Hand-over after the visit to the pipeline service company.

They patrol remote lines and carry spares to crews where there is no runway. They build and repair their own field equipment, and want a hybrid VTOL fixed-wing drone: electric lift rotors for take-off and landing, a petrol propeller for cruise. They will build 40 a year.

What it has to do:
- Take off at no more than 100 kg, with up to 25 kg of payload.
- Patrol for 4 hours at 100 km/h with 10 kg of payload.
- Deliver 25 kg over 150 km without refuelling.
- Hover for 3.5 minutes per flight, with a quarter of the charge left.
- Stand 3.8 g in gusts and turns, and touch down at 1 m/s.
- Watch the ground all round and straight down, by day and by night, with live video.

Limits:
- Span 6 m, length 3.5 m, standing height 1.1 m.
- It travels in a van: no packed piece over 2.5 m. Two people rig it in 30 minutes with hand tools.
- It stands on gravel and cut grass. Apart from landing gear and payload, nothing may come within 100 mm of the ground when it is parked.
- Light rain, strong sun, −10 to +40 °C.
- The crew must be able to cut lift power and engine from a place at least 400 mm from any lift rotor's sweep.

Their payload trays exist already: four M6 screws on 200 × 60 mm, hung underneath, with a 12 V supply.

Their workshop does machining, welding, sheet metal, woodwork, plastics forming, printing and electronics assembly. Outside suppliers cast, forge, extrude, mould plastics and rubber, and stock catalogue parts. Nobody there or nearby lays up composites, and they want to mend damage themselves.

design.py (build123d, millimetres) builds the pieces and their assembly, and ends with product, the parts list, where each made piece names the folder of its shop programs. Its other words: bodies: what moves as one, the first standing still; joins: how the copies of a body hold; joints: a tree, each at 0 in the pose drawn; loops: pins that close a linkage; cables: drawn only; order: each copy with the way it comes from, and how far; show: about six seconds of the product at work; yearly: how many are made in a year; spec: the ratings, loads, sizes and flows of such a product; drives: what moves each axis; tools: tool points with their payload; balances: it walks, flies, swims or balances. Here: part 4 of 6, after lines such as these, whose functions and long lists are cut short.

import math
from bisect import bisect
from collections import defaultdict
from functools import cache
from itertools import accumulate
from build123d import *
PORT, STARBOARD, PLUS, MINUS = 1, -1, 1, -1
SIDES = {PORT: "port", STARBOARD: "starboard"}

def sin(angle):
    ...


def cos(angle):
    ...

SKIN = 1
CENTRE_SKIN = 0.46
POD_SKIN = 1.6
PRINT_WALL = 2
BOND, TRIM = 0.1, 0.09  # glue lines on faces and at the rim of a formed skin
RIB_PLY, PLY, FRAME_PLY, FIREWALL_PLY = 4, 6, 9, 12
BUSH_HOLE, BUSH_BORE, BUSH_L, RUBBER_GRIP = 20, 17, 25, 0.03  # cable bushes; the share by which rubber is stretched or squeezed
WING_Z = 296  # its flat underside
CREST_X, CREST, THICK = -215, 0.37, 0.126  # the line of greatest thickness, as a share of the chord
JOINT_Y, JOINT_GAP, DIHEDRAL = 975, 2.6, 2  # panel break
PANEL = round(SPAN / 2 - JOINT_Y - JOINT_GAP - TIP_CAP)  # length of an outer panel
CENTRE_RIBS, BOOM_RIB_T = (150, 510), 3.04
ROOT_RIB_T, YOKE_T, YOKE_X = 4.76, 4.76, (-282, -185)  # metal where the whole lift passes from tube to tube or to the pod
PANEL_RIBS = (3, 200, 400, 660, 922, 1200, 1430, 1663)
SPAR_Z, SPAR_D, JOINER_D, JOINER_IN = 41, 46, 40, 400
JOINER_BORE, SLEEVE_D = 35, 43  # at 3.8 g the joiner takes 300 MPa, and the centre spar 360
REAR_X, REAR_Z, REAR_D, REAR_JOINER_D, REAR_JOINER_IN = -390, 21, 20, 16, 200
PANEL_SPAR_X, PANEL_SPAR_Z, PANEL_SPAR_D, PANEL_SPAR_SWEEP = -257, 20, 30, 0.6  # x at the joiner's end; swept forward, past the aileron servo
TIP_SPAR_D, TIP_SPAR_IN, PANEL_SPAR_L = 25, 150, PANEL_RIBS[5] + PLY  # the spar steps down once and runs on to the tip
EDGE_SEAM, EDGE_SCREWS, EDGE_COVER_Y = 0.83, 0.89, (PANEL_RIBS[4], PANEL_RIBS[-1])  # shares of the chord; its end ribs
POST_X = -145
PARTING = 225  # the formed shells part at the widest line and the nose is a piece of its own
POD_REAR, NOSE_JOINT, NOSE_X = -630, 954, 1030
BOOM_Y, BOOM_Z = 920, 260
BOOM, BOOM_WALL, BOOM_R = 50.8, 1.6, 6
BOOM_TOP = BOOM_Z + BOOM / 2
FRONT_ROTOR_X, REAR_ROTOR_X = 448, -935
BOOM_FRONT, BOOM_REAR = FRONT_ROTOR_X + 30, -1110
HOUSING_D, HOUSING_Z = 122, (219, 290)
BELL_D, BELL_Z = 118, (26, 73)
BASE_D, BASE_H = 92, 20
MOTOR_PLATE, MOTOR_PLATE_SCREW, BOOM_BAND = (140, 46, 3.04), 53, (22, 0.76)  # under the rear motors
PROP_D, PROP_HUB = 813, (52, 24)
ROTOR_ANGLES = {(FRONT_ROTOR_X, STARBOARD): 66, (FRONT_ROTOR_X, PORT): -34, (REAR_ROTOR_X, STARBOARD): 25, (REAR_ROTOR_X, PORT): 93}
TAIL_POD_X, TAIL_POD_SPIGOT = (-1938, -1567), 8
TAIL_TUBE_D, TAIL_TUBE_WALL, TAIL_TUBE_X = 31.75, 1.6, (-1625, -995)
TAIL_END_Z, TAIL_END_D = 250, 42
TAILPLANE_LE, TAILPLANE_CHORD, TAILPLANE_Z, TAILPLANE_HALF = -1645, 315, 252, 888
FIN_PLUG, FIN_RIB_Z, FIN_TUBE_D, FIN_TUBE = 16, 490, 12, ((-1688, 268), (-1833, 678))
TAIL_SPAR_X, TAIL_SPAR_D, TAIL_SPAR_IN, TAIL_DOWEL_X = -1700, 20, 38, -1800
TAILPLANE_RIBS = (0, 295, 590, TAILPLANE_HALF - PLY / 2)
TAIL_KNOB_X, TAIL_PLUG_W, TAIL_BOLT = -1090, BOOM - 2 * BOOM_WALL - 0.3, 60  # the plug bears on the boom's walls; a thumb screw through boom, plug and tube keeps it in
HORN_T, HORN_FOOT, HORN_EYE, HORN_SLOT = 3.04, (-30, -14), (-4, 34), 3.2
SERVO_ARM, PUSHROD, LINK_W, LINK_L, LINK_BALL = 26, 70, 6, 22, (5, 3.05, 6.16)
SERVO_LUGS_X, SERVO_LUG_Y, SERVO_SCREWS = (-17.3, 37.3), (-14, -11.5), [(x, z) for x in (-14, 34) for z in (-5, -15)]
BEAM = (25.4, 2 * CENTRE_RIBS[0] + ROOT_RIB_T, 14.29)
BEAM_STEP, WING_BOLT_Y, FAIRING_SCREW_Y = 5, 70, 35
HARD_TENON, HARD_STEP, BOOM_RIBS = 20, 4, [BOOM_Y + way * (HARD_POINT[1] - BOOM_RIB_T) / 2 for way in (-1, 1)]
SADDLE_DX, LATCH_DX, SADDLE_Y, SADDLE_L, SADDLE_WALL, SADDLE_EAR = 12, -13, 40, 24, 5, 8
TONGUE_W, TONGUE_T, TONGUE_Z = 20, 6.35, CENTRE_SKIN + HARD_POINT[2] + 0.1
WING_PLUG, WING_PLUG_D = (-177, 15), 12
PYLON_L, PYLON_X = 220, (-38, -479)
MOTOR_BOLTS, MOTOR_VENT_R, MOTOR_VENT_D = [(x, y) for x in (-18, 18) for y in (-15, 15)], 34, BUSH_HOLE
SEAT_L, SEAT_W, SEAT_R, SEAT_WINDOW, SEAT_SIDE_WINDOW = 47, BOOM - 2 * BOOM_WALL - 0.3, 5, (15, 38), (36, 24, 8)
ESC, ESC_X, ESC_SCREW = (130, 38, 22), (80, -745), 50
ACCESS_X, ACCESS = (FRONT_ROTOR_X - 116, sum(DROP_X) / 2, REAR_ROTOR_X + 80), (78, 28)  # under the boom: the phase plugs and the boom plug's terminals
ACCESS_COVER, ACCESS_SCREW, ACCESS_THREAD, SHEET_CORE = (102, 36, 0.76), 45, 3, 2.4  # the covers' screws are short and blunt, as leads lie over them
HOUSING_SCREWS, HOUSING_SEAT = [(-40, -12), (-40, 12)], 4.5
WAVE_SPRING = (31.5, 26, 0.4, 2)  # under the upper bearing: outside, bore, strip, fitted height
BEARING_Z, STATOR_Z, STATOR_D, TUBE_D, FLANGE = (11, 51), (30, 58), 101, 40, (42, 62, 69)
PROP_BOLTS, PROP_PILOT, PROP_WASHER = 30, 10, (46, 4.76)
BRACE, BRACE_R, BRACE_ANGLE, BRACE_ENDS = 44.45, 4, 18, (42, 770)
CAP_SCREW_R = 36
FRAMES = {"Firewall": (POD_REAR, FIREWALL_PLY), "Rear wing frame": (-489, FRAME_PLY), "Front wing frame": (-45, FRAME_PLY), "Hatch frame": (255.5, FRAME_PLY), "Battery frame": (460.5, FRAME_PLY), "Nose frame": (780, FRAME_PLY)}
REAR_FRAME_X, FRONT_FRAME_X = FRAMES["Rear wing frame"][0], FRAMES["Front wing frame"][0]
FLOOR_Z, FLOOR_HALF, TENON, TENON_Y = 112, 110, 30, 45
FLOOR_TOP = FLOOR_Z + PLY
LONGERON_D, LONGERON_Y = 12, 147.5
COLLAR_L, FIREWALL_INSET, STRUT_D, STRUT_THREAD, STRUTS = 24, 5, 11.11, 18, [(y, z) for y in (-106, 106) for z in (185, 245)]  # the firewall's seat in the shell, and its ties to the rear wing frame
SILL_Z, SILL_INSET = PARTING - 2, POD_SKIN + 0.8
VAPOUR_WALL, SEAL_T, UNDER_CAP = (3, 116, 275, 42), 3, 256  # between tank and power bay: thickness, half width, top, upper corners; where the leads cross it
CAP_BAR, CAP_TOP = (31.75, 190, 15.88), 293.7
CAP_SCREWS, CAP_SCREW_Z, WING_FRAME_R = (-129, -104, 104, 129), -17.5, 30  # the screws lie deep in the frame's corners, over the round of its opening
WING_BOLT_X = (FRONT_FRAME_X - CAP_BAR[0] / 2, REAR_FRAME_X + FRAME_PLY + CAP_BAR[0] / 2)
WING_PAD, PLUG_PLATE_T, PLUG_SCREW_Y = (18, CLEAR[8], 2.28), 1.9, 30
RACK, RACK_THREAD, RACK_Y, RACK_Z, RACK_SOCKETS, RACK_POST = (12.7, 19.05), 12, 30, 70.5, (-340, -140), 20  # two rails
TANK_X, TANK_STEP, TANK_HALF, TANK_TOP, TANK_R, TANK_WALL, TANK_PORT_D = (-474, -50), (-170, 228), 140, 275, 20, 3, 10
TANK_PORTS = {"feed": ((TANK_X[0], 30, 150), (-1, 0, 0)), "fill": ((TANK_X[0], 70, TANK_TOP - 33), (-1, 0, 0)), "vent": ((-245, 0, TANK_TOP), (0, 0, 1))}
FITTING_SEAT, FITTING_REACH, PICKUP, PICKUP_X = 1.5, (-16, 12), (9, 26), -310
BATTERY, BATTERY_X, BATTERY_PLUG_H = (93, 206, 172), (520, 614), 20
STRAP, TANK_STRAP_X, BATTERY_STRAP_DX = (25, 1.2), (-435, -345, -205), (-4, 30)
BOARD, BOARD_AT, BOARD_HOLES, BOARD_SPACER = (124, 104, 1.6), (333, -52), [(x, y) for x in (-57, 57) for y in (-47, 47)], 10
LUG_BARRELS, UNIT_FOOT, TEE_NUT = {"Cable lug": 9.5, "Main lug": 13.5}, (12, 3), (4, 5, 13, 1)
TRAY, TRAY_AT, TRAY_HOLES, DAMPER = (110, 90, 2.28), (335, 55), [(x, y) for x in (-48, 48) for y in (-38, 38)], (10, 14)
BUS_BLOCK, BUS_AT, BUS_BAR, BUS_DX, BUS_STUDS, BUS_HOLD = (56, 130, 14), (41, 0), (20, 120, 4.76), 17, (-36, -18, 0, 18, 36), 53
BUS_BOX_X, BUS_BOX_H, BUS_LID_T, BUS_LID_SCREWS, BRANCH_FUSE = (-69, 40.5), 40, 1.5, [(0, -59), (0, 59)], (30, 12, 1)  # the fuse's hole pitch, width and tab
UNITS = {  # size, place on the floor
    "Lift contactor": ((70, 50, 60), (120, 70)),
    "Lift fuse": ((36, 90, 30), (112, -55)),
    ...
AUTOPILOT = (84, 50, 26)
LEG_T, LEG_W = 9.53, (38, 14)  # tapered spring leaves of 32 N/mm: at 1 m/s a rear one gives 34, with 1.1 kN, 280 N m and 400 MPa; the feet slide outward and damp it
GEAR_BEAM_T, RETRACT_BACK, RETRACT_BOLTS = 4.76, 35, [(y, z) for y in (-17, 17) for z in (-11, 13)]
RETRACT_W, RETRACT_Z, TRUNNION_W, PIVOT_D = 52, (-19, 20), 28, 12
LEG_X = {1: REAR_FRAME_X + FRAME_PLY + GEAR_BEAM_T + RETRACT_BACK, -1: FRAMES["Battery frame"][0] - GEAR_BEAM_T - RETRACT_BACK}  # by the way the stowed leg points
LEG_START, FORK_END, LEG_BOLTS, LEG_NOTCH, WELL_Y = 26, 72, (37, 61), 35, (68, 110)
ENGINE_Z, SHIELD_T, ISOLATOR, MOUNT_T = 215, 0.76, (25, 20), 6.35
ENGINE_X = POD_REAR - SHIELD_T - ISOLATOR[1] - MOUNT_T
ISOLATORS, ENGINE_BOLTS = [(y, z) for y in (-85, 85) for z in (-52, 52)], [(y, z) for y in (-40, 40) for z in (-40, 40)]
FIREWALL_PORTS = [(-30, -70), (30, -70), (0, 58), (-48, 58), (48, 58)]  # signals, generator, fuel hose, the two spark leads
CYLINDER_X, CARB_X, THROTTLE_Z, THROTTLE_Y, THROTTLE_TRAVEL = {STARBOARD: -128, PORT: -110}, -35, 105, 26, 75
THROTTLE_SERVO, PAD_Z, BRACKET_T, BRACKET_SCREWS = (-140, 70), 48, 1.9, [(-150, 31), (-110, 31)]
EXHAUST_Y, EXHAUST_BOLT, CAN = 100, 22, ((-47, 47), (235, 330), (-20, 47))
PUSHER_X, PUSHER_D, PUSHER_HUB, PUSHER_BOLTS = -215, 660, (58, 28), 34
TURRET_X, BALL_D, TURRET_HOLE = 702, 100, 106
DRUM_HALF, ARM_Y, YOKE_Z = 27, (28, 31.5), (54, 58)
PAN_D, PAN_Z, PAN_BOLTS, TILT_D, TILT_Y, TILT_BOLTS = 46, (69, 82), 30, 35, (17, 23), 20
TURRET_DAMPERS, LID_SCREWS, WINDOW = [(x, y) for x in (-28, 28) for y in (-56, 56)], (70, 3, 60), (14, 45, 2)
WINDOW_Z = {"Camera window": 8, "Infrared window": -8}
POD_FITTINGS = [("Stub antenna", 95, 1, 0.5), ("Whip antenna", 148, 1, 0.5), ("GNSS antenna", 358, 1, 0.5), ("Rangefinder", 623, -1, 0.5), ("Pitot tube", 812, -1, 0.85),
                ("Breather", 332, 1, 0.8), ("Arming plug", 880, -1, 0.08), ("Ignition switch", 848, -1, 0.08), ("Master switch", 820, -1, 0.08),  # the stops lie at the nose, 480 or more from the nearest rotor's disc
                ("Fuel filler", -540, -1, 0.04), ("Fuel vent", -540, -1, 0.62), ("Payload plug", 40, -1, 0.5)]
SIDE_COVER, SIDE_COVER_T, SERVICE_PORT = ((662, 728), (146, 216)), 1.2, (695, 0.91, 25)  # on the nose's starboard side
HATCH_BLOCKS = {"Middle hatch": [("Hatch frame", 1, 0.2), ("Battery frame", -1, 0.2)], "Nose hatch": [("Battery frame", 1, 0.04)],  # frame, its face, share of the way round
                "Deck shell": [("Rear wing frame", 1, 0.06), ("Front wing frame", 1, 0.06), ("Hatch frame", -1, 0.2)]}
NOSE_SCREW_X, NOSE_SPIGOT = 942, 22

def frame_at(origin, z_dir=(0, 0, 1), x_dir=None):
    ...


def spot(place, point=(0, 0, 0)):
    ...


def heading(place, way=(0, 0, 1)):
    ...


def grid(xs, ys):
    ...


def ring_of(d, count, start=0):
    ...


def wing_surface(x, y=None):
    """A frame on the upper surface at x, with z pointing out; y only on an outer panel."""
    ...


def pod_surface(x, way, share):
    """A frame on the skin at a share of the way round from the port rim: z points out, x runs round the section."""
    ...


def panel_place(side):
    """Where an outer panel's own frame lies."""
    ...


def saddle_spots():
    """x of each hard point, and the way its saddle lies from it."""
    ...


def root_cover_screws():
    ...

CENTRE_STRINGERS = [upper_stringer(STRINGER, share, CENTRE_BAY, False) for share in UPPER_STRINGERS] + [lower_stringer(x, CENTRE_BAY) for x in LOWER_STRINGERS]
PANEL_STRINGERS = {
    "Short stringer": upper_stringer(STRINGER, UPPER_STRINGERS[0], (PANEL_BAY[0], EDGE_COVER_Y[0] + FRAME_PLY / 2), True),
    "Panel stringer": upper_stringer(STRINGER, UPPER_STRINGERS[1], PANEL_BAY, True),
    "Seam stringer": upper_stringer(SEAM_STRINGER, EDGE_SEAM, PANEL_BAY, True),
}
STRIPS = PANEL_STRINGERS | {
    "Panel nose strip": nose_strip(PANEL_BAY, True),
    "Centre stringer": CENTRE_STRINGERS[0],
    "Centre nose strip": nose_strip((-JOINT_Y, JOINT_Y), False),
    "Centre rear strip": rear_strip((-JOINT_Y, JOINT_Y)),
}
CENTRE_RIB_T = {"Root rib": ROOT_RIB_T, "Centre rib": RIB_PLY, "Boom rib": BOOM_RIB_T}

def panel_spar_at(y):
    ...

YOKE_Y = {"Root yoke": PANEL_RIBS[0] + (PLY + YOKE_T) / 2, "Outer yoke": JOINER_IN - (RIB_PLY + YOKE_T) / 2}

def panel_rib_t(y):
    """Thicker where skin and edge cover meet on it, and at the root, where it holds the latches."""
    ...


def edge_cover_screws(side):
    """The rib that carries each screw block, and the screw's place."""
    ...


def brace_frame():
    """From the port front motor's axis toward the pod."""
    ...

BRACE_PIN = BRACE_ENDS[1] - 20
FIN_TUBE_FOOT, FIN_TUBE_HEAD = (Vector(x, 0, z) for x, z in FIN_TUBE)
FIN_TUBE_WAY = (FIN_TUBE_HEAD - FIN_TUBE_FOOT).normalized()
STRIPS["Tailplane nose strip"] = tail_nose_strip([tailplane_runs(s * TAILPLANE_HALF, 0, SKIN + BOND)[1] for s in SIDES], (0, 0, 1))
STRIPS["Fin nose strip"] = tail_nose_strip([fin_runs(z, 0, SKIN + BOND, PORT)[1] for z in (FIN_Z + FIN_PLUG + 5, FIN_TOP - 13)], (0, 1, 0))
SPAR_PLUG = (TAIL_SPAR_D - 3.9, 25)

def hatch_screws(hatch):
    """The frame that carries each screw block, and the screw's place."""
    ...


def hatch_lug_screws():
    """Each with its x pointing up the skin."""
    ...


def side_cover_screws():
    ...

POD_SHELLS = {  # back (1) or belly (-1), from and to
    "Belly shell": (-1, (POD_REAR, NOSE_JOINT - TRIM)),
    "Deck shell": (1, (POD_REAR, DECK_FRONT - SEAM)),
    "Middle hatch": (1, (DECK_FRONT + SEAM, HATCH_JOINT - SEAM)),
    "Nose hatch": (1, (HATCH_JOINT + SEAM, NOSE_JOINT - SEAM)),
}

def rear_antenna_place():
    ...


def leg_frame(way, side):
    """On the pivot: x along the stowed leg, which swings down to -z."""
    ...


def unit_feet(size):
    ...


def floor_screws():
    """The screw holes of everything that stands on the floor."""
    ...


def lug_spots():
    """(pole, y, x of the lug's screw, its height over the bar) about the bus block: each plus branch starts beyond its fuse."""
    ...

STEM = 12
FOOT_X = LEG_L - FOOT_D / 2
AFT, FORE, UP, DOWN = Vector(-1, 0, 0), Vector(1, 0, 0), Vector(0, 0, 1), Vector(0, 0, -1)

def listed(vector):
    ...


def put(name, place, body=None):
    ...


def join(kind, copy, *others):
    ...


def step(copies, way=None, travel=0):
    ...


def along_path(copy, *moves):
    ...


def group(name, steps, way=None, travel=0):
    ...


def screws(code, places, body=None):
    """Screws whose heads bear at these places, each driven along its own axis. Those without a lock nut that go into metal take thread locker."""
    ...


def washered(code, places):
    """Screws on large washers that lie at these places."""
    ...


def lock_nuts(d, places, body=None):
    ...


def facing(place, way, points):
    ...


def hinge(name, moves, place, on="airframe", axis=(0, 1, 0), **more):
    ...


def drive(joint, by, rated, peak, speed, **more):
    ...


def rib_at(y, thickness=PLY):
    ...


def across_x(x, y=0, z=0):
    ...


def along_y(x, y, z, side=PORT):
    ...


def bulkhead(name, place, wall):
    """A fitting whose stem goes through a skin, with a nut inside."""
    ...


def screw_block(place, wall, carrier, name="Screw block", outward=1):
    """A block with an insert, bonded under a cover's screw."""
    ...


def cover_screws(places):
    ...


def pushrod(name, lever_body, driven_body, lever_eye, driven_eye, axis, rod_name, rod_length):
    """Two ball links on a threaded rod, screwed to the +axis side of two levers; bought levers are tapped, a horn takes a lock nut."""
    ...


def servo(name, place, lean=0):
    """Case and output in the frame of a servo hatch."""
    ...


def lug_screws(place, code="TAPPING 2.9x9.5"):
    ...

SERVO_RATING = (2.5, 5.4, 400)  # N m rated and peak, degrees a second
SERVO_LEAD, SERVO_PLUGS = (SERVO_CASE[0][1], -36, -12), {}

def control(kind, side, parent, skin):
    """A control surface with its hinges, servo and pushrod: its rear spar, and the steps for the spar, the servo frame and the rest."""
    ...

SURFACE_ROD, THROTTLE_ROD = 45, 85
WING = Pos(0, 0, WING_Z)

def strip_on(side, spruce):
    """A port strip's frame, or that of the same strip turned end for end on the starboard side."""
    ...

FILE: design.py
def centre_wing():
    spar, rear = put("Centre spar", WING * along_y(CREST_X, -JOINT_Y, SPAR_Z)), put("Centre rear spar", WING * along_y(REAR_X, -JOINT_Y, REAR_Z))
    beams = [put("Wing beam", WING * Pos(x, 0, CENTRE_SKIN)) for x in WING_BOLT_X]
    points = {s: [put("Hard point", WING * Pos(x, s * BOOM_Y, CENTRE_SKIN) * Rot(0, 0, 90 - 90 * way)) for x, way in saddle_spots()] for s in SIDES}
    lower, upper = put("Centre lower skin", WING), put("Centre upper skin", WING)
    edges = [put(name, WING * STRIPS[name][2]) for name in ("Centre nose strip", "Centre rear strip")]
    steps, ribs = step(spar), {}
    for y, name in zip((*CENTRE_RIBS, *BOOM_RIBS), ("Root rib", "Centre rib", "Boom rib", "Boom rib")):
        for s in SIDES:
            place = WING * rib_at(s * y, CENTRE_RIB_T[name])
            ribs[y, s] = put(name, place)
            join("glue", ribs[y, s], spar, rear, lower, upper, *{"Root rib": beams, "Boom rib": points[s]}.get(name, []))
            steps += step(ribs[y, s], (0, s, 0), JOINT_Y - y + 10)
            if y in (CENTRE_RIBS[0], BOOM_RIBS[0]):
                grommet = put("Edge grommet", place)
                join("press", grommet, ribs[y, s])
                steps += step(grommet, (0, 1, 0), 12)
                steps += step(points[s], (0, s, 0), 10) if name == "Boom rib" else step(beams, (0, -1, 0), 20) if s == PORT else []
    steps += step(rear, (0, 1, 0), 2 * JOINT_Y + 10) + step(edges[0], FORE, 10) + step(edges[1], AFT, 10)
    for s in SIDES:
        for spruce in CENTRE_STRINGERS:
            stringer, out = put("Centre stringer", WING * strip_on(s, spruce)), heading(spruce[2], (0, 1, 0))
            join("glue", stringer, upper if out.Z > 0 else lower, ribs[CENTRE_RIBS[0], s], ribs[BOOM_RIBS[0], s])
            steps += step(stringer, out, 10)
        socket = put("Wing socket", WING * along_y(WING_PLUG[0], JOINT_Y, WING_PLUG[1], s) * Rot(180, 0, 0))
        join("glue", socket, ribs[BOOM_RIBS[1], s])
        steps += step(socket, (0, s, 0), 25)
    docks = [put("Root socket", Pos()), *(put("Boom socket", Pos(0, s * BOOM_Y, 0)) for s in SIDES)]
    join("glue", lower, *docks, *edges, *points[PORT], *points[STARBOARD])
    steps += step(lower, DOWN, 20) + step(docks, UP, 10)
    for place in root_cover_screws():
        steps += screw_block(WING * place, SKIN, ribs[CENTRE_RIBS[0], PORT if spot(place).Y > 0 else STARBOARD])
    join("glue", upper, *edges)
    posts = [s for side in SIDES for s in bulkhead("Wing antenna", WING * Pos(0, side * BOOM_Y, 0) * wing_surface(POST_X), CENTRE_SKIN)]
    return steps + group("centre upper skin", step(upper) + posts, UP, 80)


SLEEVE, REAR_SLEEVE = JOINER_IN + 12, REAR_JOINER_IN + 12


def outer_panel(side):
    at, title, inboard = panel_place(side), SIDES[side].title(), Vector(0, -side, 0)
    out, up = heading(at, (0, side, 0)), heading(at)
    on_spar = lambda y: at * frame_at((panel_spar_at(y)[0], side * y, PANEL_SPAR_Z), (sin(PANEL_SPAR_SWEEP), side * cos(PANEL_SPAR_SWEEP), 0))
    along_spar = heading(on_spar(0))
    spar, tip_spar = put("Panel spar", on_spar(0)), put("Tip spar", on_spar(PANEL_SPAR_L - TIP_SPAR_IN - BOND))
    lower, upper, cover = (put(f"{title} {piece}", at) for piece in ("lower skin", "upper skin", "edge cover"))
    nose = put("Panel nose strip", at * strip_on(side, STRIPS["Panel nose strip"]))
    ribs = {y: put(f"Panel rib {'ABCDEFGH'[k]}", at * rib_at(side * y, panel_rib_t(y))) for k, y in enumerate(PANEL_RIBS)}
    yokes = {y: put(name, at * rib_at(side * y, YOKE_T)) for name, y in YOKE_Y.items()}
    for y, rib in ribs.items():
        join("glue", rib, lower, upper, spar if y < PANEL_SPAR_L else tip_spar, *[cover] * (y >= EDGE_COVER_Y[0]))
    for yoke, y in zip(yokes.values(), (PANEL_RIBS[0], JOINER_IN)):
        join("glue", yoke, spar, ribs[y])
    steps = step(spar) + step(tip_spar, along_spar, TIP_SPAR_IN + 10) + [s for y, copy in sorted((ribs | yokes).items()) for s in step(copy, along_spar, PANEL + 10 - y)]
    for name, x, z, reach in (("", CREST_X, SPAR_Z, JOINER_IN), ("rear ", REAR_X, REAR_Z, REAR_JOINER_IN)):
        sleeve = put(f"{name}joiner sleeve".capitalize(), WING * along_y(x, JOINT_Y + 0.6, z, side))
        joiner = put(f"{name}joiner".capitalize(), WING * along_y(x, JOINT_Y - reach, z, side))
        join("glue", sleeve, joiner, *[rib for y, rib in ribs.items() if y <= reach], *[] if name else yokes.values())
        steps += step(sleeve, inboard, reach + 20) + step(joiner, inboard, reach + 10)
    latches = [put("Wing latch", WING * Pos(x + way * LATCH_DX, side * (BOOM_Y + SADDLE_Y), TONGUE_Z) * Rot(0, 0, 90 - 90 * side)) for x, way in saddle_spots()]
    plug, cap = put("Wing plug", WING * along_y(WING_PLUG[0], JOINT_Y + 0.1, WING_PLUG[1], side)), put(f"{title} tip cap", at)
    join("glue", ribs[PANEL_RIBS[0]], *latches, plug)
    rear, fit_spar, fit_frame, fit = control("Aileron", side, at, lower)
    steps += step(latches, -inboard, 45) + step(plug, inboard, 25) + group(f"{SIDES[side]} lower skin", step(lower) + fit_frame, -up, 20) + step(nose, FORE, 15) + fit_spar
    for name, spruce in PANEL_STRINGERS.items():
        place = at * strip_on(side, spruce)
        stringer = put(name, place)
        join("glue", stringer, upper, *[cover] * (name == "Seam stringer"))
        steps += step(stringer, heading(place, (0, 1, 0)), 10)
    for rib, place in edge_cover_screws(side):
        steps += screw_block(at * Pos(0, 0, -0.1) * place, SKIN, ribs[rib])
    join("glue", upper, lower, nose, rear, cap)
    join("glue", lower, nose, rear, cap)
    join("glue", cover, nose, lower)
    join("glue", tip_spar, spar, cap)
    steps += step(upper, up, 80) + step(cap, out, 20) + fit + step(cover, up, 40)
    return steps + cover_screws([at * place for _, place in edge_cover_screws(side)])


def bearing(name, place, body):
    """Outer ring on the airframe or the first body, inner ring on the second."""
    return [put(f"{name} outer ring", place, body[0]), put(f"{name} inner ring", place, body[1])]


def motor_z(x):
    return BOOM_TOP + MOTOR_PLATE[2] * (x == REAR_ROTOR_X)


def lift_motor(x, side):
    name = f"{'front' if x > 0 else 'rear'} {SIDES[side]} rotor"
    at = Pos(x, side * BOOM_Y, motor_z(x))
    turn = at * Rot(0, 0, ROTOR_ANGLES[x, side])
    base, stator = put("Motor base", at), put("Lift stator", at)
    bearings = [bearing("Motor bearing", at * Pos(0, 0, z), (None, name)) for z in BEARING_Z]
    shaft, bell, rotor = (put(piece, turn, name) for piece in ("Motor shaft", "Motor bell", "Lift rotor"))
    spacer, nut = put("Bearing spacer", at * Pos(0, 0, BEARING_Z[0] + 9), name), put("Lock nut", at * Pos(0, 0, BEARING_Z[0]), name)
    blades = put("Lift propeller CCW" if x * side > 0 else "Lift propeller CW", turn * Pos(0, 0, BELL_Z[1]), name)
    washer = put("Propeller washer", turn * Pos(0, 0, BELL_Z[1] + PROP_HUB[1]), name)
    join("glue", stator, base)
    join("glue", rotor, bell)
    join("press", bearings[0][0], base)
    for _, inner in bearings:
        join("press", inner, shaft)
    hinge(name, name, at, axis=(0, 0, math.copysign(1, x * side)))
    drive(name, [stator, rotor], 11, 22, 33600)
    bush = put("Cable bush", at * Pos(-math.copysign(MOTOR_VENT_R, x), 0, BASE_H))
    join("press", bush, base)
    spring = put("Wave spring", at * Pos(0, 0, BEARING_Z[1] - WAVE_SPRING[3]))
    steps = step(base) + step(bush, UP, BUSH_L + 3) + step(stator, UP, 35) + step(bearings[0], DOWN, 25) + step([spacer, spring], UP, 45) + step(bearings[1], UP, 15) + step(shaft, UP, 65) + step(nut, DOWN, 15)
    steps += group(f"{name} bell", step(bell) + step(rotor, DOWN, 40), UP, 65) + step(blades, UP, 20) + step(washer, UP, 10)
    steps += screws("ISO4762 M5x40", [turn * Pos(px, py, BELL_Z[1] + PROP_HUB[1] + PROP_WASHER[1]) for px, py in ring_of(PROP_BOLTS, 4, 45)], name)
    return group(name, steps, UP, 20) + screws(f"ISO7380 M6x{60 if x > 0 else 65}", facing(at, DOWN, [(px, py, BOOM_TOP - BOOM - motor_z(x)) for px, py in MOTOR_BOLTS]))


def boom(side):
    at = Pos(0, side * BOOM_Y, BOOM_Z)
    front, rear = at * Pos(FRONT_ROTOR_X, 0, 0), at * Pos(REAR_ROTOR_X, 0, 0)
    tube_copy = put("Boom", at)
    steps = step(tube_copy)
    for x, motor_x, end, way in zip(ESC_X, (FRONT_ROTOR_X, REAR_ROTOR_X), (BOOM_FRONT, BOOM_REAR), (FORE, AFT)):
        steps += step(put("Speed controller", at * Pos(x, 0, BOOM / 2 - BOOM_WALL)), way, abs(end - x) + ESC[0])
        steps += step(put("Thumb screw", at * Pos(x - ESC_SCREW, 0, BOOM / 2)), UP, 10) + screws("ISO7380 M5x10", [at * Pos(x + ESC_SCREW, 0, BOOM / 2)])
        seat, travel = put("Motor seat", at * across_x(motor_x - SEAT_L / 2)), abs(end - motor_x) + SEAT_L
        if motor_x == REAR_ROTOR_X:
            socket = put("Tail socket", at * frame_at((motor_x - SEAT_L / 2, 0, 0), AFT, (0, 1, 0)))
            join("glue", socket, seat)
            steps += group(f"{SIDES[side]} rear seat", step(seat) + step(socket, AFT, 10), way, travel)
        else:
            steps += step(seat, way, travel)
    housing = put(f"{SIDES[side].title()} motor housing", front)
    steps += step(housing, FORE, 110) + screws("TAPPING 2.9x9.5", facing(front, DOWN, [(x, y, -BOOM / 2 - BOND - HOUSING_SEAT) for x, y in HOUSING_SCREWS]))
    band = put("Boom band", rear)
    join("glue", band, tube_copy)
    steps += step(band, DOWN, 50) + step(put("Motor plate", rear * Pos(0, 0, BOOM / 2)), UP, 10) + screws("TAPPING 2.9x9.5", [rear * Pos(s * MOTOR_PLATE_SCREW, 0, BOOM / 2 + MOTOR_PLATE[2]) for s in SIDES])
    if side == PORT:
        brace = put("Brace", front * brace_frame())
        join("glue", brace, housing)
        steps += step(brace, heading(brace_frame(), FORE), 30)
    steps += lift_motor(FRONT_ROTOR_X, side) + lift_motor(REAR_ROTOR_X, side)
    under = front * Pos(0, 0, HOUSING_Z[0] - BOOM_Z)
    steps += step(put("Housing cap", under), DOWN, 10) + screws("TAPPING 2.2x6.5", facing(under, DOWN, [(0, y, -1.5) for y in (-CAP_SCREW_R, CAP_SCREW_R)]))
    pylons = [put("Pylon", at * Pos(x, 0, BOOM / 2) * Rot(0, 0, 180 * k)) for k, x in enumerate(PYLON_X)]
    plug = put("Boom plug", Pos(0, side * BOOM_Y, 0))
    join("glue", tube_copy, *pylons)
    join("glue", plug, pylons[0])
    stations = [x + way * SADDLE_DX for x, way in saddle_spots()]
    saddles = [put("Saddle", at * across_x(x - SADDLE_L / 2)) for x in stations]
    join("glue", tube_copy, *saddles)
    covers = [at * frame_at((x, 0, -BOOM / 2), DOWN, FORE) for x in ACCESS_X]  # they go on when the leads have been connected through the openings
    steps += step(pylons, UP, 15) + step(plug, UP, 40) + step(saddles, DOWN, 70) + step([put("Boom cover", cover) for cover in covers], DOWN, 10)
    steps = group(f"{SIDES[side]} boom", steps + screws("ISO7380 M3x4", [cover * Pos(s * ACCESS_SCREW, 0, ACCESS_COVER[2]) for cover in covers for s in SIDES]), DOWN, 150)
    return steps + screws("ISO4762 M6x20", facing(at, DOWN, [(x, y, WING_Z - BOOM_Z - SADDLE_EAR) for x, y in grid(stations, (-SADDLE_Y, SADDLE_Y))]))


def tail_boom(side):
    at, title = Pos(0, side * BOOM_Y, 0), SIDES[side].title()
    axis = at * Pos(0, 0, BOOM_Z)
    tube_copy, plug, pod = put("Tail tube", axis * across_x(TAIL_TUBE_X[0])), put("Tail plug", axis), put(f"{title} tail pod", at)
    halves = [put("Tail boom fairing", axis * Rot(turn, 0, 0)) for turn in (0, 180)]
    connector = put("Tail connector", axis * across_x(TAIL_TUBE_X[1]))
    cap, stub = put("Tail cap", at * frame_at((TAIL_POD_X[0], 0, TAIL_END_Z), AFT)), put("Ventral stub", at)
    post, rib, top = put("Fin tube", at * frame_at(FIN_TUBE_FOOT, FIN_TUBE_WAY)), put("Fin rib", at * Pos(0, 0, FIN_RIB_Z)), put("Fin cap", at)
    outer, inner = put(f"{title} fin outer skin", at), put(f"{title} fin inner skin", at)
    spar, fit_spar, fit_frame, fit = control("Rudder", side, at, inner)
    join("glue", plug, tube_copy, connector, *halves)
    join("glue", pod, tube_copy, cap, stub, post, *halves)
    join("glue", *halves)
    join("glue", post, rib, top)
    nose = put("Fin nose strip", at * STRIPS["Fin nose strip"][2])
    join("glue", outer, inner, pod, rib, top, spar, nose)
    join("glue", inner, pod, rib, top, spar, nose)
    steps = step(tube_copy) + step(plug, FORE, 145) + step(connector, FORE, 10) + step(pod, AFT, 80) + step(halves[0], UP, 30) + step(halves[1], DOWN, 30) + step(cap, AFT, 10) + step(stub, DOWN, 40)
    steps += step(post, FIN_TUBE_WAY, 45) + step(rib, FIN_TUBE_WAY, 220) + step(top, FIN_TUBE_WAY, 25) + step(nose, FORE, 20) + fit_spar + step(outer, (0, side, 0), 30)
    return steps + group(f"{SIDES[side]} fin inner skin", step(inner) + fit_frame, (0, -side, 0), 30) + fit


TAIL_SPAR_HALF = TAILPLANE_HALF + TAIL_SPAR_IN - 0.02


def tail():
    at = Pos(0, 0, TAILPLANE_Z)
    spar = put("Tailplane spar", at * along_y(TAIL_SPAR_X, -TAIL_SPAR_HALF, 0))
    lower, upper = put("Tailplane lower skin", at), put("Tailplane upper skin", at)
    nose = put("Tailplane nose strip", at * STRIPS["Tailplane nose strip"][2])
    steps, frames, fits = step(spar), [], []
    for y, s in [(0, PORT), *((y, s) for y in TAILPLANE_RIBS[1:] for s in SIDES)]:
        rib = put("Tailplane rib", at * rib_at(s * y))
        join("glue", rib, spar, nose, lower, upper)
        steps += step(rib, (0, s, 0), TAIL_SPAR_HALF + 10 - y)
        if y == TAILPLANE_RIBS[-1]:
            dowel, plug = put("Tailplane dowel", at * along_y(TAIL_DOWEL_X, y - PLY / 2, 0, s)), put("Spar plug", at * along_y(TAIL_SPAR_X, TAIL_SPAR_HALF, 0, s) * Rot(180, 0, 0))
            join("glue", dowel, rib)
            join("glue", plug, spar)
            steps += step([dowel, plug], (0, s, 0), 30)
    for side in SIDES:
        rear, fit_spar, fit_frame, fit = control("Elevator", side, at, lower)
        join("glue", rear, lower, upper)
        steps, frames, fits = steps + fit_spar, frames + fit_frame, fits + fit
    join("glue", upper, lower)
    join("glue", nose, upper, lower)
    steps += step(nose, FORE, 20) + group("tailplane lower skin", step(lower) + frames, DOWN, 30) + step(upper, UP, 30) + fits
    for side in SIDES:
        steps += group(f"{SIDES[side]} tail boom", tail_boom(side), (0, side, 0), TAIL_SPAR_IN + 5) + screws("ISO7380 M5x30", [along_y(TAIL_SPAR_X, BOOM_Y + 24, TAILPLANE_Z, side)])
    return steps


def leg(way, side):
    name, at = f"{'rear' if way > 0 else 'front'} {SIDES[side]} leg", leg_frame(way, side)
    unit, along = [put("Retract", at), put("Retract trunnion", at, name)], heading(at, FORE)
    leaf, foot = put("Leg", at * rib_at(0, LEG_T), name), put("Foot", at * Pos(FOOT_X, 0, 0) * rib_at(0, 0), name)
    join("glue", foot, leaf)
    hinge(name, name, at, range=[0, 90])
    drive(name, unit, 4, 8, 30, brake=True)
    steps = step(unit) + step(leaf, along, 60) + screws("ISO7380 M5x30", [at * along_y(x, TRUNNION_W / 2, 0) for x in LEG_BOLTS], name) + step(foot, along, 30)
    bolts = facing(at, AFT, [(-RETRACT_BACK - GEAR_BEAM_T - FRAME_PLY, y, z) for y, z in RETRACT_BOLTS])
    return group(name, steps, -heading(at), 70) + washered("ISO7380 M5x25", bolts)


ENGINE = Pos(ENGINE_X, 0, ENGINE_Z)


def floor_fixing(code, name):
    return screws(code, facing(Pos(), DOWN, [(x, y, FLOOR_Z) for x, y in floor_screws()[name]]))


def equipment(floor):
    """All that stands on the floor."""
    on_floor, steps = lambda at: Pos(*at, FLOOR_TOP), []
    for name, (_, at) in UNITS.items():
        nuts = [put("Tee nut", Pos(x, y, FLOOR_Z)) for x, y in floor_screws()[name]]
        join("press", floor, *nuts)
        steps += step(nuts, DOWN, 8) + step(put(name, on_floor(at)), UP, 20) + screws("ISO7380 M3x10", [on_floor(p) * Pos(0, 0, UNIT_FOOT[1]) for p in floor_screws()[name]])
    steps += step(put("Bus block", on_floor(BUS_AT)), UP, 20) + floor_fixing("TAPPING 2.9x13", "Bus block")
    on_bar = on_floor(BUS_AT) * Pos(0, 0, BUS_BLOCK[2] + BUS_BAR[2])
    for pole, name in ((PLUS, "plus bar"), (MINUS, "minus bar")):
        bar, spots = on_bar * Pos(-pole * BUS_DX, 0, 0), [row[1:] for row in lug_spots() if row[0] == pole]
        fused = [(x, y) for y, x, tab in spots if tab]
        aside = step(put("Bus bar", bar * Pos(0, 0, -BUS_BAR[2])))
        if fused:
            aside += step([put("Branch fuse", bar * Pos(0, y, 0)) for _, y in fused], UP, 10) + screws("ISO7380 M6x16", [bar * Pos(0, y, BRANCH_FUSE[2]) for _, y in fused])
        aside += step([put("Cable lug" if y else "Main lug", on_bar * Pos(x, y, tab) * Rot(0, 0, 90 + 90 * pole)) for y, x, tab in spots], UP, 10)
        aside += screws("ISO7380 M6x16", [on_bar * Pos(x, y, tab + 2) for y, x, tab in spots])
        aside += lock_nuts(6, [on_bar * frame_at(p, DOWN, (0, 1, 0)) for p in [(-pole * BUS_DX, y, -BUS_BAR[2]) for y in BUS_STUDS] + [(x, y, 0) for x, y in fused]])
        steps += group(name, aside, UP, 40) + screws("TAPPING 2.9x13", [bar * Pos(0, y, 0) for y in (-BUS_HOLD, BUS_HOLD)])
    lid = on_floor(BUS_AT) * Pos(0, 0, BUS_BOX_H)
    steps += step(put("Bus lid", lid), UP, 20) + screws("TAPPING 2.9x9.5", [lid * Pos(x, y, BUS_LID_T) for x, y in BUS_LID_SCREWS])
    for name in ("Lift contactor", "Lift fuse"):
        (_, width, high), at = UNITS[name]
        boots = [put("Terminal boot", on_floor(at) * Pos(0, s * width / 4, high)) for s in SIDES]
        join("press", f"{name}-1", *boots)
        steps += step(boots, UP, 15)
    for name, foot, high, piece, at, thick in (("Board", "Board spacer", BOARD_SPACER, "Power board", BOARD_AT, BOARD[2]), ("Tray", "Damper", DAMPER[1], "Avionics tray", TRAY_AT, TRAY[2]), ("Turret", "Damper", DAMPER[1], "Turret plate", (TURRET_X, 0), TRAY[2])):
        feet, place = floor_screws()[name], on_floor(at) * Pos(0, 0, high)
        steps += step([put(foot, on_floor(p)) for p in feet], UP, 10) + floor_fixing("ISO7380 M3x10", name)
        deck = put(piece, place)
        if name == "Tray":
            pilot = step(put("Autopilot", place * Pos(0, 0, thick)), UP, 10) + screws("ISO7380 M3x6", facing(place, DOWN, [(x, y, 0) for x, y in unit_feet(AUTOPILOT)]))
            steps += group("avionics tray", step(deck) + pilot, UP, 20)
        else:
            steps += step(deck, UP, 20)
        steps += screws("ISO7380 M3x6", [on_floor(p) * Pos(0, 0, high + thick) for p in feet])
    return steps


def straps(name, xs, load, floor):
    copies = [put(name, across_x(x - STRAP[0] / 2)) for x in xs]
    for copy in copies:
        join("tie", copy, load, floor)
    return [{"put": copies, "in_place": "tied"}]


PICKUP_AT = (PICKUP_X, TANK_PORTS["feed"][0][1], FLOOR_TOP + TANK_WALL + PICKUP[0] / 2)


def pod():
    floor, frames = put("Floor", Pos(0, 0, FLOOR_Z)), {name: put(name, across_x(x)) for name, (x, _) in FRAMES.items()}
    shells = {name: put(name, Pos()) for name in POD_SHELLS}
    belly, deck = shells["Belly shell"], shells["Deck shell"]  # the deck is screwed on: without it the power bay lies open, and without the rear frame cap the tank lifts out
    steps = step(floor)
    for name, end in (("Front wing frame", POD_REAR - 20), ("Rear wing frame", POD_REAR - 20), ("Hatch frame", 810), ("Battery frame", 810)):
        steps += along_path(frames[name], DOWN * (PLY + 1), FORE * (end - FRAMES[name][0]))
    longerons = [put("Longeron", across_x(REAR_FRAME_X, s * LONGERON_Y, PARTING)) for s in SIDES]
    sills, collar = {s: put("Sill", Pos(0, 0, SILL_Z) * Rot(90 - 90 * s, 0, 0)) for s in SIDES}, put("Firewall collar", Pos())
    for name, frame in frames.items():
        join("glue", frame, floor, *[collar] if name == "Firewall" else [belly, *sills.values(), *longerons * (name != "Nose frame")])
    join("glue", belly, collar, *sills.values())
    shield = put("Heat shield", across_x(POD_REAR - SHIELD_T))
    join("glue", shield, frames["Firewall"])
    bushes = [put("Cable bush", frame_at((POD_REAR - SHIELD_T, y, ENGINE_Z + z), AFT)) for y, z in FIREWALL_PORTS]
    join("press", frames["Firewall"], *bushes)
    aside = step(frames["Firewall"]) + step(collar, AFT, 30) + step(shield, AFT, 10) + step(bushes, AFT, BUSH_L + 3)
    aside += step([put("Isolator", frame_at((POD_REAR - SHIELD_T, y, ENGINE_Z + z), AFT)) for y, z in ISOLATORS], AFT, 10)
    aside += washered("ISO7380 M6x20", facing(Pos(), FORE, [(POD_REAR + FIREWALL_PLY, y, ENGINE_Z + z) for y, z in ISOLATORS]))
    strut_screws = lambda x, way: washered("ISO7380 M5x25", facing(Pos(), way, [(x, y, z) for y, z in STRUTS]))
    steps += step([put("Firewall strut", across_x(POD_REAR + FIREWALL_PLY, y, z)) for y, z in STRUTS], AFT, 20) + strut_screws(REAR_FRAME_X + FRAME_PLY, FORE)
    steps += group("firewall", aside, AFT, 30) + strut_screws(POD_REAR - SHIELD_T, AFT) + step(longerons, FORE, 980) + step(frames["Nose frame"], FORE, 20)
    steps += [move for s, sill in sills.items() for move in step(sill, (0, s, 0), 30)] + equipment(floor)
    beams = [put("Gear beam", across_x(x - way * RETRACT_BACK - GEAR_BEAM_T * (way > 0))) for way, x in LEG_X.items()]
    rack = [put("Payload rack", Pos(0, s * RACK_Y, RACK_Z)) for s in SIDES]
    for rail in rack:
        join("glue", rail, frames["Rear wing frame"], frames["Front wing frame"])
    wall, seal = put("Vapour wall", across_x(FRONT_FRAME_X + FRAME_PLY)), put("Cable seal", across_x(FRONT_FRAME_X + FRAME_PLY - SEAL_T))
    join("glue", wall, frames["Front wing frame"], floor, seal)
    steps += step(wall, UP, 200) + step(seal, AFT, 20)
    steps += step(beams, DOWN, 70) + step(rack, AFT, 470) + [s for way in LEG_X for side in SIDES for s in leg(way, side)]
    tank = put("Fuel tank", Pos())
    pickup = put("Fuel pickup", across_x(*PICKUP_AT))
    join("rests", pickup, tank)  # it lies on the tank's floor at the end of its hose, and follows the fuel
    steps += step(tank, UP, 200) + along_path(pickup, UP * (TANK_PORTS["feed"][0][2] - PICKUP_AT[2]), FORE * (TANK_X[0] - PICKUP_X - 60), UP * 200)
    for name, (point, way) in TANK_PORTS.items():
        grommet, fitting = put("Tank grommet", frame_at(point, way)), put("Vent valve" if name == "vent" else "Tank fitting", frame_at(point, way) * Pos(0, 0, FITTING_SEAT))
        join("press", grommet, tank, fitting)
        steps += along_path(grommet, Vector(way) * 45, UP * 200) + along_path(fitting, Vector(way) * 45, UP * 200)
    steps += straps("Tank strap", TANK_STRAP_X, tank, floor)
    for x, way, frame in zip(WING_BOLT_X, (1, -1), ("Front wing frame", "Rear wing frame")):
        cap = Pos(x, 0, CAP_TOP) * Rot(0, 0, 90 - 90 * way)
        bar, pads = put("Frame cap", cap), [put("Wing pad", cap * Pos(0, s * WING_BOLT_Y, 0)) for s in SIDES]
        join("glue", bar, *pads)
        aside = step(bar) + step(pads, UP, 5)
        if way > 0:
            under = Pos(0, 0, CAP_TOP - CAP_BAR[2] - PLUG_PLATE_T)
            carrier, dock = put("Plug plate", under), put("Root plug", Pos())
            join("glue", carrier, dock)
            aside += step(carrier, DOWN, 10) + screws("ISO7380 M4x10", facing(under, DOWN, [(x, s * PLUG_SCREW_Y, 0) for s in SIDES])) + step(dock, UP, 20)
        steps += group(f"{frame.lower()} cap", aside, UP, 40) + washered("ISO7380 M5x20", facing(cap, FORE, [(CAP_BAR[0] / 2 + FRAME_PLY, y, CAP_SCREW_Z) for y in CAP_SCREWS]))
    for hatch in HATCH_BLOCKS:
        for frame, place in hatch_screws(hatch):
            steps += screw_block(place, POD_SKIN, frames[frame])
    for place in hatch_lug_screws():
        steps += screw_block(place, POD_SKIN, sills[PORT if spot(place).Y > 0 else STARBOARD], "Hatch lug", -1)

    def fitted(name):
        way, xs = POD_SHELLS[name]
        return step(shells[name]) + [s for fitting, x, w, share in POD_FITTINGS if w == way and xs[0] < x < xs[1] for s in bulkhead(fitting, pod_surface(x, w, share), POD_SKIN)]

    cone, foot, nose_screw = put("Nose cone", Pos()), put("Brace foot", Pos()), pod_surface(NOSE_SCREW_X, 1, 0.5)
    insert = put("Insert M4", nose_screw * Pos(0, 0, -POD_SKIN - 0.6))
    join("glue", belly, cone)
    join("glue", deck, foot)
    join("press", insert, cone)
    steps += group("belly", fitted("Belly shell"), DOWN, 200) + group("deck", fitted("Deck shell"), UP, 150) + step(foot, (0, 1, 0), 30) + step(cone, UP, 120) + step(insert, heading(nose_screw), 10)
    steps += step([put("Payload socket", frame_at((x, s * RACK_Y, RACK_Z - RACK[1] / 2), DOWN)) for x in RACK_SOCKETS for s in SIDES], DOWN, 35) + turret()
    doubler = put("Side doubler", Pos())
    join("glue", doubler, belly)
    steps += step(doubler, (0, 1, 0), 30) + step(put("Side cover", Pos()), (0, -1, 0), 10) + screws("TAPPING 2.2x6.5", [place * Pos(0, 0, TRIM + SIDE_COVER_T + 0.05) for place in side_cover_screws()])
    for x in BATTERY_X:
        pack = put("Lift battery", Pos(x, 0, FLOOR_TOP))
        steps += step(pack, UP, 250) + straps("Battery strap", [x + dx for dx in BATTERY_STRAP_DX], pack, floor)
    # The hatch seams lie over frames and sills, and what leaks in drains through the leg wells
    close = step(shells["Nose hatch"], UP, 140) + group("middle hatch", fitted("Middle hatch"), UP, 140)
    return steps + close + cover_screws([place for hatch in HATCH_BLOCKS for _, place in hatch_screws(hatch)] + [*hatch_lug_screws(), nose_screw])


TURRET = Pos(TURRET_X, 0, BALL_D / 2)


def turret():
    pan, tilt = "turret yoke", "turret drum"
    pan_motor = [put("Pan stator", TURRET * Pos(0, 0, PAN_Z[1]) * Rot(180, 0, 0)), put("Pan rotor", TURRET * Pos(0, 0, YOKE_Z[1]), pan)]
    tilt_motor = [put("Tilt stator", TURRET * frame_at((0, ARM_Y[0], 0), (0, -1, 0), (1, 0, 0)), pan), put("Tilt rotor", TURRET * frame_at((0, TILT_Y[0], 0), (0, 1, 0), (1, 0, 0)), tilt)]
    yoke, axle = put("Turret yoke", TURRET, pan), put("Tilt axle", TURRET * along_y(0, -ARM_Y[1] - 2, 0), pan)
    cheeks = [put("Turret cheek", TURRET * Rot(0, 0, turn), pan) for turn in (0, 180)]
    drum, lid, camera = (put(piece, TURRET, tilt) for piece in ("Camera drum", "Drum lid", "Camera"))
    panes = [put(name, TURRET * across_x(WINDOW[1], 0, z), tilt) for name, z in WINDOW_Z.items()]
    rings = bearing("Tilt bearing", TURRET * along_y(0, -DRUM_HALF, 0), (tilt, pan))
    join("glue", drum, camera, *panes)
    join("glue", yoke, *cheeks)
    join("glue", rings[0], lid)
    join("glue", axle, yoke, rings[1])
    hinge("turret pan", pan, TURRET, axis=(0, 0, 1))
    hinge("turret tilt", tilt, TURRET, pan, range=[-20, 90])
    drive("turret pan", pan_motor, 0.15, 0.3, 100)
    drive("turret tilt", tilt_motor, 0.06, 0.12, 100)
    around = lambda y, ring: [(x, y, z) for x, z in ring_of(*ring)]
    inside = step(drum) + step(tilt_motor, (0, 1, 0), 15) + screws("ISO4762 M2.5x6", facing(TURRET, (0, -1, 0), around(TILT_Y[0] - PRINT_WALL, (TILT_BOLTS, 3, 90))), tilt)
    inside += along_path(camera, AFT * 5, (0, -45, 0)) + step(panes, FORE, 8) + step(lid, (0, -1, 0), 10) + step(rings, (0, -1, 0), 8)
    inside += screws("TAPPING 2.2x6.5", facing(TURRET, (0, -1, 0), around(3 - DRUM_HALF, LID_SCREWS)), tilt)
    bolts = lambda z: [(x, y, z) for x, y in ring_of(PAN_BOLTS, 4, 45)]
    steps = step(yoke) + step(pan_motor, UP, 10) + screws("ISO4762 M2.5x8", facing(TURRET, DOWN, bolts(YOKE_Z[0])), pan) + group(tilt, inside, DOWN, 105) + step(axle, (0, -1, 0), 15)
    steps += screws("ISO4762 M2.5x6", facing(TURRET, (0, 1, 0), around(ARM_Y[1], (TILT_BOLTS, 3, 90))), pan) + step(cheeks[0], (0, 1, 0), 10) + step(cheeks[1], (0, -1, 0), 10)
    return group("turret", steps, DOWN, 100) + screws("ISO4762 M2.5x6", facing(TURRET, UP, bolts(PAN_Z[1] + TRAY[2])))

def engine():
    barrels = {s: ENGINE * Pos(CYLINDER_X[s], 0, 0) * Rot(0, 0, 90 - 90 * s) for s in SIDES}
    lean = -math.degrees(math.atan2(THROTTLE_Z - THROTTLE_SERVO[1], CARB_X - THROTTLE_SERVO[0])) + THROTTLE_TRAVEL / 2
    butterfly, hub = ENGINE * Pos(CARB_X, THROTTLE_Y, THROTTLE_Z) * Rot(0, lean, 0), ENGINE * frame_at((PUSHER_X, 0, 0), AFT, (0, 1, 0))
    case, carburettor, crank = put("Crankcase", ENGINE), put("Carburettor", ENGINE), put("Crankshaft", ENGINE, "pusher")
    cylinders, generator = {s: put("Cylinder", barrels[s]) for s in SIDES}, put("Starter generator", ENGINE)
    steps = step([case, carburettor, crank, generator, *cylinders.values(), put("Throttle lever", butterfly, "throttle")])
    hinge("pusher", "pusher", ENGINE, axis=(1, 0, 0))
    drive("pusher", [case, crank], 16, 18, 45000)
    hinge("throttle", "throttle", butterfly, axis=(0, -1, 0), range=[0, THROTTLE_TRAVEL])
    for s, at in barrels.items():
        cap = put("Plug cap", at)
        join("press", cap, cylinders[s])
        steps += step(cap, (0, s, 0), 15) + step(put("Muffler", at), DOWN, 100) + screws("ISO4762 M5x16", facing(at, DOWN, [(x, EXHAUST_Y, -49) for x in (-EXHAUST_BOLT, EXHAUST_BOLT)]))
    at = ENGINE * Pos(THROTTLE_SERVO[0], THROTTLE_Y, THROTTLE_SERVO[1] + 10)
    unit, eye = servo("throttle", at, lean)
    drive("throttle", unit, *SERVO_RATING)
    SERVO_PLUGS["throttle"] = at * Pos(*SERVO_LEAD)
    steps += step(put("Throttle bracket", ENGINE), UP, 20) + screws("ISO7380 M4x10", [ENGINE * Pos(x, y, PAD_Z + BRACKET_T) for x, y in BRACKET_SCREWS]) + step(unit, (0, 1, 0), 32)
    plates = [put("Nut plate", at * frame_at((x, SERVO_LUG_Y[0] - BRACKET_T, -10), (0, -1, 0), (1, 0, 0))) for x, _ in SERVO_SCREWS[::2]]
    steps += step(plates, UP, 30) + lug_screws(at, "ISO7380 M3x10")
    steps += pushrod("throttle", "throttle servo", "throttle", eye, spot(butterfly, (0, 0, SERVO_ARM)), Vector(0, 1, 0), "Throttle rod", THROTTLE_ROD)
    air = put("Air filter", ENGINE * Pos(CARB_X, 0, 138))
    join("clamp", air, carburettor)
    steps += step(air, UP, 20) + step(put("Engine mount", ENGINE * across_x(0)), FORE, 10) + screws("ISO4762 M6x16", facing(ENGINE, FORE, [(MOUNT_T, y, z) for y, z in ENGINE_BOLTS]))
    steps = group("engine", steps, AFT, 30) + screws("ISO7380 M6x12", facing(ENGINE, AFT, [(0, y, z) for y, z in ISOLATORS]))
    steps += step(put("Pusher propeller", hub, "pusher"), AFT, 40) + step(put("Pusher washer", hub * Pos(0, 0, PUSHER_HUB[1]), "pusher"), AFT, 10)
    return steps + screws("ISO4762 M5x45", [hub * Pos(x, y, PUSHER_HUB[1] + PROP_WASHER[1]) for x, y in ring_of(PUSHER_BOLTS, 6)], "pusher")


def rigging():
    """The field assembly: wing, booms, tail and outer panels go on the finished pod, each on its connector."""
    beam_top = WING_Z + CENTRE_SKIN + BEAM[2]
    steps = group("centre wing", centre_wing(), UP, 120) + screws("ISO4762 M8x30", [Pos(x, s * WING_BOLT_Y, beam_top) for x in WING_BOLT_X for s in SIDES])
    steps += step(put("Root cover", WING), UP, 70) + cover_screws([WING * place for place in root_cover_screws()])
    steps += group("rear fairing", step(put("Rear fairing", Pos())) + bulkhead("Stub antenna", rear_antenna_place(), PRINT_WALL), UP, 70)
    steps += screws("ISO4762 M4x16", [Pos(WING_BOLT_X[1], s * FAIRING_SCREW_Y, beam_top + 5) for s in SIDES]) + boom(PORT) + boom(STARBOARD)
    pin = Pos(FRONT_ROTOR_X, BOOM_Y, BOOM_Z) * brace_frame() * Pos(BRACE_PIN, 0, 0)
    steps += screws("ISO4762 M5x60", [pin * along_y(0, BRACE / 2 + BOND + 4, 0)]) + lock_nuts(5, [pin * along_y(0, BRACE / 2 + BOND + 4, 0, STARBOARD)])
    steps += group("tail", tail(), AFT, 170) + step([put("Tail screw", Pos(TAIL_KNOB_X, s * BOOM_Y, BOOM_TOP)) for s in SIDES], UP, TAIL_BOLT + 2)
    steps += lock_nuts(5, [frame_at((TAIL_KNOB_X, s * BOOM_Y, BOOM_TOP - BOOM), DOWN) for s in SIDES])
    for s in SIDES:
        steps += group(f"{SIDES[s]} outer wing", outer_panel(s), (0, s, 0), JOINER_IN + 10)
        steps += screws("ISO4762 M6x16", facing(WING, DOWN, [(x + way * LATCH_DX, s * (BOOM_Y + SADDLE_Y), CENTRE_SKIN) for x, way in saddle_spots()]))
    return steps


ORDER = pod() + engine() + rigging()


# ---- The pieces
def made(folder, material, finish):
    return {"folder": folder, "material": material, "finish": finish}


def unit(name, grams, finish, threads=()):
    return {"bought": name, "grams": grams, "finish": finish} | ({"threads": threads} if threads else {})


PITCH = {2.5: 0.45, 3: 0.5, 4: 0.7, 5: 0.8, 6: 1, 8: 1.25}


def tapped(d, depth, way, points, pitch=None, male=False):
    return [{"male": male, "d": d, "pitch": pitch or PITCH[d], "from": listed(p), "to": listed(Vector(p) + Vector(way) * depth)} for p in points]


def both_ends(d, depth, length):
    return tapped(d, depth, UP, [(0, 0, 0)]) + tapped(d, depth, DOWN, [(0, 0, length)])


def feet(size):
    return tapped(3, 8, UP, [(x, y, 0) for x, y in unit_feet(size)])


def gimbal_bolts(*ring):
    return tapped(2.5, 4.5, UP, [(x, y, 0) for x, y in ring_of(*ring)])


LEVER_EYE = tapped(3, HORN_T, (0, -1, 0), [(0, HORN_T / 2, SERVO_ARM)])
STEM_THREAD = tapped(6, STEM, DOWN, [(0, 0, 0)], male=True)
ENGINE_NAME = "two-stroke petrol motor, opposed twin 170 cc 13 kW, with carburettor and starter generator"
LIFT_MOTOR_NAME = "frameless outrunner motor 101 x 28, 36 slots 42 poles, 89 V 10 kW peak, KV 80"
SERVO_NAME = "brushless servo 12 V 5.4 N m, steel gears 300:1, pulse input"
LINK_NAME = "ball link M4 with 3 mm eye"
RETRACT_NAME = "electric retract actuator 12 V with self-locking worm and down lock, for 2 kN and 350 N m"
PAN_NAME = "gimbal motor 46 mm 12 V with driver, encoder, bearings and Ethernet slip ring"
TILT_NAME = "gimbal motor 35 mm 12 V with driver, encoder and bearings"
CARBON_TUBES = {  # outside, bore, length
    "Centre spar": (SPAR_D, JOINER_D + 0.15, 2 * JOINT_Y),
    "Centre rear spar": (REAR_D, REAR_JOINER_D + 0.15, 2 * JOINT_Y),
    "Joiner": (JOINER_D, JOINER_BORE, 2 * JOINER_IN),
    "Rear joiner": (REAR_JOINER_D, REAR_JOINER_D - 4, 2 * REAR_JOINER_IN),
    "Joiner sleeve": (SLEEVE_D, JOINER_D + 0.15, SLEEVE),
    "Rear joiner sleeve": (REAR_D, REAR_JOINER_D + 0.15, REAR_SLEEVE),
    "Panel spar": (PANEL_SPAR_D, TIP_SPAR_D + 0.15, PANEL_SPAR_L),
    "Tip spar": (TIP_SPAR_D, TIP_SPAR_D - 3, PANEL - PANEL_SPAR_L + TIP_SPAR_IN),
    "Tailplane spar": (TAIL_SPAR_D, SPAR_PLUG[0] + 0.1, 2 * TAIL_SPAR_HALF),
    "Fin tube": (FIN_TUBE_D, FIN_TUBE_D - 3, (FIN_TUBE_HEAD - FIN_TUBE_FOOT).length),
    "Longeron": (LONGERON_D, LONGERON_D - 3, FRAMES["Battery frame"][0] + FRAME_PLY - REAR_FRAME_X),
}
MADE = {
    "Belly shell": made("belly_shell", "ASA", "white paint"),
    "Deck shell": made("deck_shell", "ASA", "white paint"),
    "Middle hatch": made("middle_hatch", "ASA", "white paint"),
    "Nose hatch": made("nose_hatch", "ASA", "white paint"),
    "Nose cone": made("nose_cone", "PA12", "white paint"),
    "Rear fairing": made("rear_fairing", "PA12", "white paint"),
    "Firewall": made("firewall", "plywood", "plywood"),
    "Rear wing frame": made("rear_wing_frame", "plywood", "plywood"),
    "Front wing frame": made("front_wing_frame", "plywood", "plywood"),
    "Hatch frame": made("hatch_frame", "plywood", "plywood"),
    "Battery frame": made("battery_frame", "plywood", "plywood"),
    "Nose frame": made("nose_frame", "plywood", "plywood"),
    "Floor": made("floor", "plywood", "plywood"),
    "Heat shield": made("heat_shield", "aluminium 5052-H32", "aluminium"),
    "Gear beam": made("gear_beam", "aluminium 7075-T6", "aluminium"),
    "Frame cap": made("frame_cap", "aluminium 6061-T6", "aluminium"),
    "Payload rack": made("payload_rack", "aluminium 6061-T6", "aluminium"),
    "Avionics tray": made("avionics_tray", "aluminium 6061-T6", "aluminium"),
    "Turret plate": made("turret_plate", "aluminium 6061-T6", "aluminium"),
    "Engine mount": made("engine_mount", "aluminium 6061-T6", "aluminium"),
    "Leg": made("leg", "aluminium 7075-T6", "white paint"),
    "Fuel tank": made("fuel_tank", "HDPE", "white plastic"),
    "Bus block": made("bus_block", "PA12", "black plastic"),
    "Bus bar": made("bus_bar", "copper", "tin"),
    "Power board": made("power_board", "FR4", "green"),
    "Nut plate": made("nut_plate", "aluminium 6061-T6", "aluminium"),
    "Throttle bracket": made("throttle_bracket", "aluminium 5052-H32", "aluminium"),
    "Pusher washer": made("pusher_washer", "aluminium 6061-T6", "black anodise"),
    "Turret yoke": made("turret_yoke", "PA12", "black plastic"),
    "Turret cheek": made("turret_cheek", "PA12", "black plastic"),
    "Camera drum": made("camera_drum", "PA12", "black plastic"),
    "Drum lid": made("drum_lid", "PA12", "black plastic"),
    "Tilt axle": made("tilt_axle", "stainless steel 303", "stainless steel"),
    "Centre upper skin": made("centre_upper_skin", "aluminium 6061-T6", "white paint"),
    "Centre lower skin": made("centre_lower_skin", "aluminium 6061-T6", "white paint"),
    "Root cover": made("root_cover", "ASA", "white paint"),
    "Root rib": made("root_rib", "aluminium 7075-T6", "aluminium"),
    "Root yoke": made("root_yoke", "aluminium 6061-T6", "aluminium"),
    "Outer yoke": made("outer_yoke", "aluminium 6061-T6", "aluminium"),
    "Centre rib": made("centre_rib", "plywood", "plywood"),
    "Boom rib": made("boom_rib", "aluminium 7075-T6", "aluminium"),
    "Wing beam": made("wing_beam", "aluminium 6061-T6", "aluminium"),
    "Hard point": made("hard_point", "aluminium 6061-T6", "aluminium"),
    "Wing latch": made("wing_latch", "aluminium 6061-T6", "aluminium"),
    "Screw block": made("screw_block", "PA12", "white plastic"),
    "Panel rib A": made("panel_rib_a", "plywood", "plywood"),
    "Panel rib B": made("panel_rib_b", "plywood", "plywood"),
    "Panel rib C": made("panel_rib_c", "plywood", "plywood"),
    "Panel rib D": made("panel_rib_d", "plywood", "plywood"),
    "Panel rib E": made("panel_rib_e", "plywood", "plywood"),
    "Panel rib F": made("panel_rib_f", "plywood", "plywood"),
    "Panel rib G": made("panel_rib_g", "plywood", "plywood"),
    "Panel rib H": made("panel_rib_h", "plywood", "plywood"),
    "Port upper skin": made("port_upper_skin", "ASA", "white paint"),
    "Port lower skin": made("port_lower_skin", "ASA", "white paint"),
    "Port edge cover": made("port_edge_cover", "ASA", "white paint"),
    "Port tip cap": made("port_tip_cap", "PA12", "white paint"),
    "Port motor housing": made("port_motor_housing", "PA12", "white paint"),
    "Port tail pod": made("port_tail_pod", "PA12", "white paint"),
    "Port fin outer skin": made("port_fin_outer_skin", "ASA", "white paint"),
    "Port fin inner skin": made("port_fin_inner_skin", "ASA", "white paint"),
    "Port rudder": made("port_rudder", "ASA", "white paint"),
    "Starboard upper skin": made("starboard_upper_skin", "ASA", "white paint"),
    "Starboard lower skin": made("starboard_lower_skin", "ASA", "white paint"),
    "Starboard edge cover": made("starboard_edge_cover", "ASA", "white paint"),
    "Starboard tip cap": made("starboard_tip_cap", "PA12", "white paint"),
    "Starboard motor housing": made("starboard_motor_housing", "PA12", "white paint"),
    "Starboard tail pod": made("starboard_tail_pod", "PA12", "white paint"),
    "Starboard fin outer skin": made("starboard_fin_outer_skin", "ASA", "white paint"),
    "Starboard fin inner skin": made("starboard_fin_inner_skin", "ASA", "white paint"),
    "Starboard rudder": made("starboard_rudder", "ASA", "white paint"),
    "Aileron": made("aileron", "ASA", "white paint"),
    "Aileron end cap": made("aileron_end_cap", "ASA", "white plastic"),
    "Aileron spar": made("aileron_spar", "spruce", "spruce"),
    "Aileron hinge wire": made("aileron_hinge_wire", "stainless steel 304", "stainless steel"),
    "Elevator": made("elevator", "ASA", "white paint"),
    "Elevator end cap": made("elevator_end_cap", "ASA", "white plastic"),
    "Elevator spar": made("elevator_spar", "spruce", "spruce"),
    "Elevator hinge wire": made("elevator_hinge_wire", "stainless steel 304", "stainless steel"),
    "Rudder end cap": made("rudder_end_cap", "ASA", "white plastic"),
    "Rudder spar": made("rudder_spar", "spruce", "spruce"),
    "Rudder hinge wire": made("rudder_hinge_wire", "stainless steel 304", "stainless steel"),
    "Hinge": made("hinge", "PA12", "black plastic"),
    "Horn": made("horn", "aluminium 6061-T6", "aluminium"),
    "Servo hatch": made("servo_hatch", "PA12", "white paint"),
    "Servo frame": made("servo_frame", "PA12", "white plastic"),
    "Boom": made("boom", "aluminium 6061-T6", "white paint"),
    "Brace": made("brace", "aluminium 6061-T6", "white paint"),
    "Brace foot": made("brace_foot", "PA12", "white paint"),
    "Saddle": made("saddle", "aluminium 6061-T6", "aluminium"),
    "Pylon": made("pylon", "PA12", "dark grey plastic"),
    "Motor seat": made("motor_seat", "aluminium 6061-T6", "aluminium"),
    "Housing cap": made("housing_cap", "PA12", "dark grey plastic"),
    "Motor base": made("motor_base", "aluminium 6061-T6", "aluminium"),
    "Motor shaft": made("motor_shaft", "stainless steel 303", "stainless steel"),
    "Motor bell": made("motor_bell", "aluminium 6061-T6", "black anodise"),
    "Bearing spacer": made("bearing_spacer", "aluminium 6061-T6", "aluminium"),
    "Propeller washer": made("propeller_washer", "aluminium 6061-T6", "black anodise"),
    "Tail tube": made("tail_tube", "aluminium 6061-T6", "aluminium"),
    "Tail plug": made("tail_plug", "PA12", "white plastic"),
    "Tail boom fairing": made("tail_boom_fairing", "ASA", "white paint"),
    "Tail cap": made("tail_cap", "PA12", "black plastic"),
    "Ventral stub": made("ventral_stub", "PA12", "#0c1a3c paint"),
    "Fin rib": made("fin_rib", "plywood", "plywood"),
    "Fin cap": made("fin_cap", "PA12", "white paint"),
    "Tailplane upper skin": made("tailplane_upper_skin", "ASA", "white paint"),
    "Tailplane lower skin": made("tailplane_lower_skin", "ASA", "white paint"),
    "Tailplane rib": made("tailplane_rib", "plywood", "plywood"),
    "Spar plug": made("spar_plug", "aluminium 6061-T6", "aluminium"),
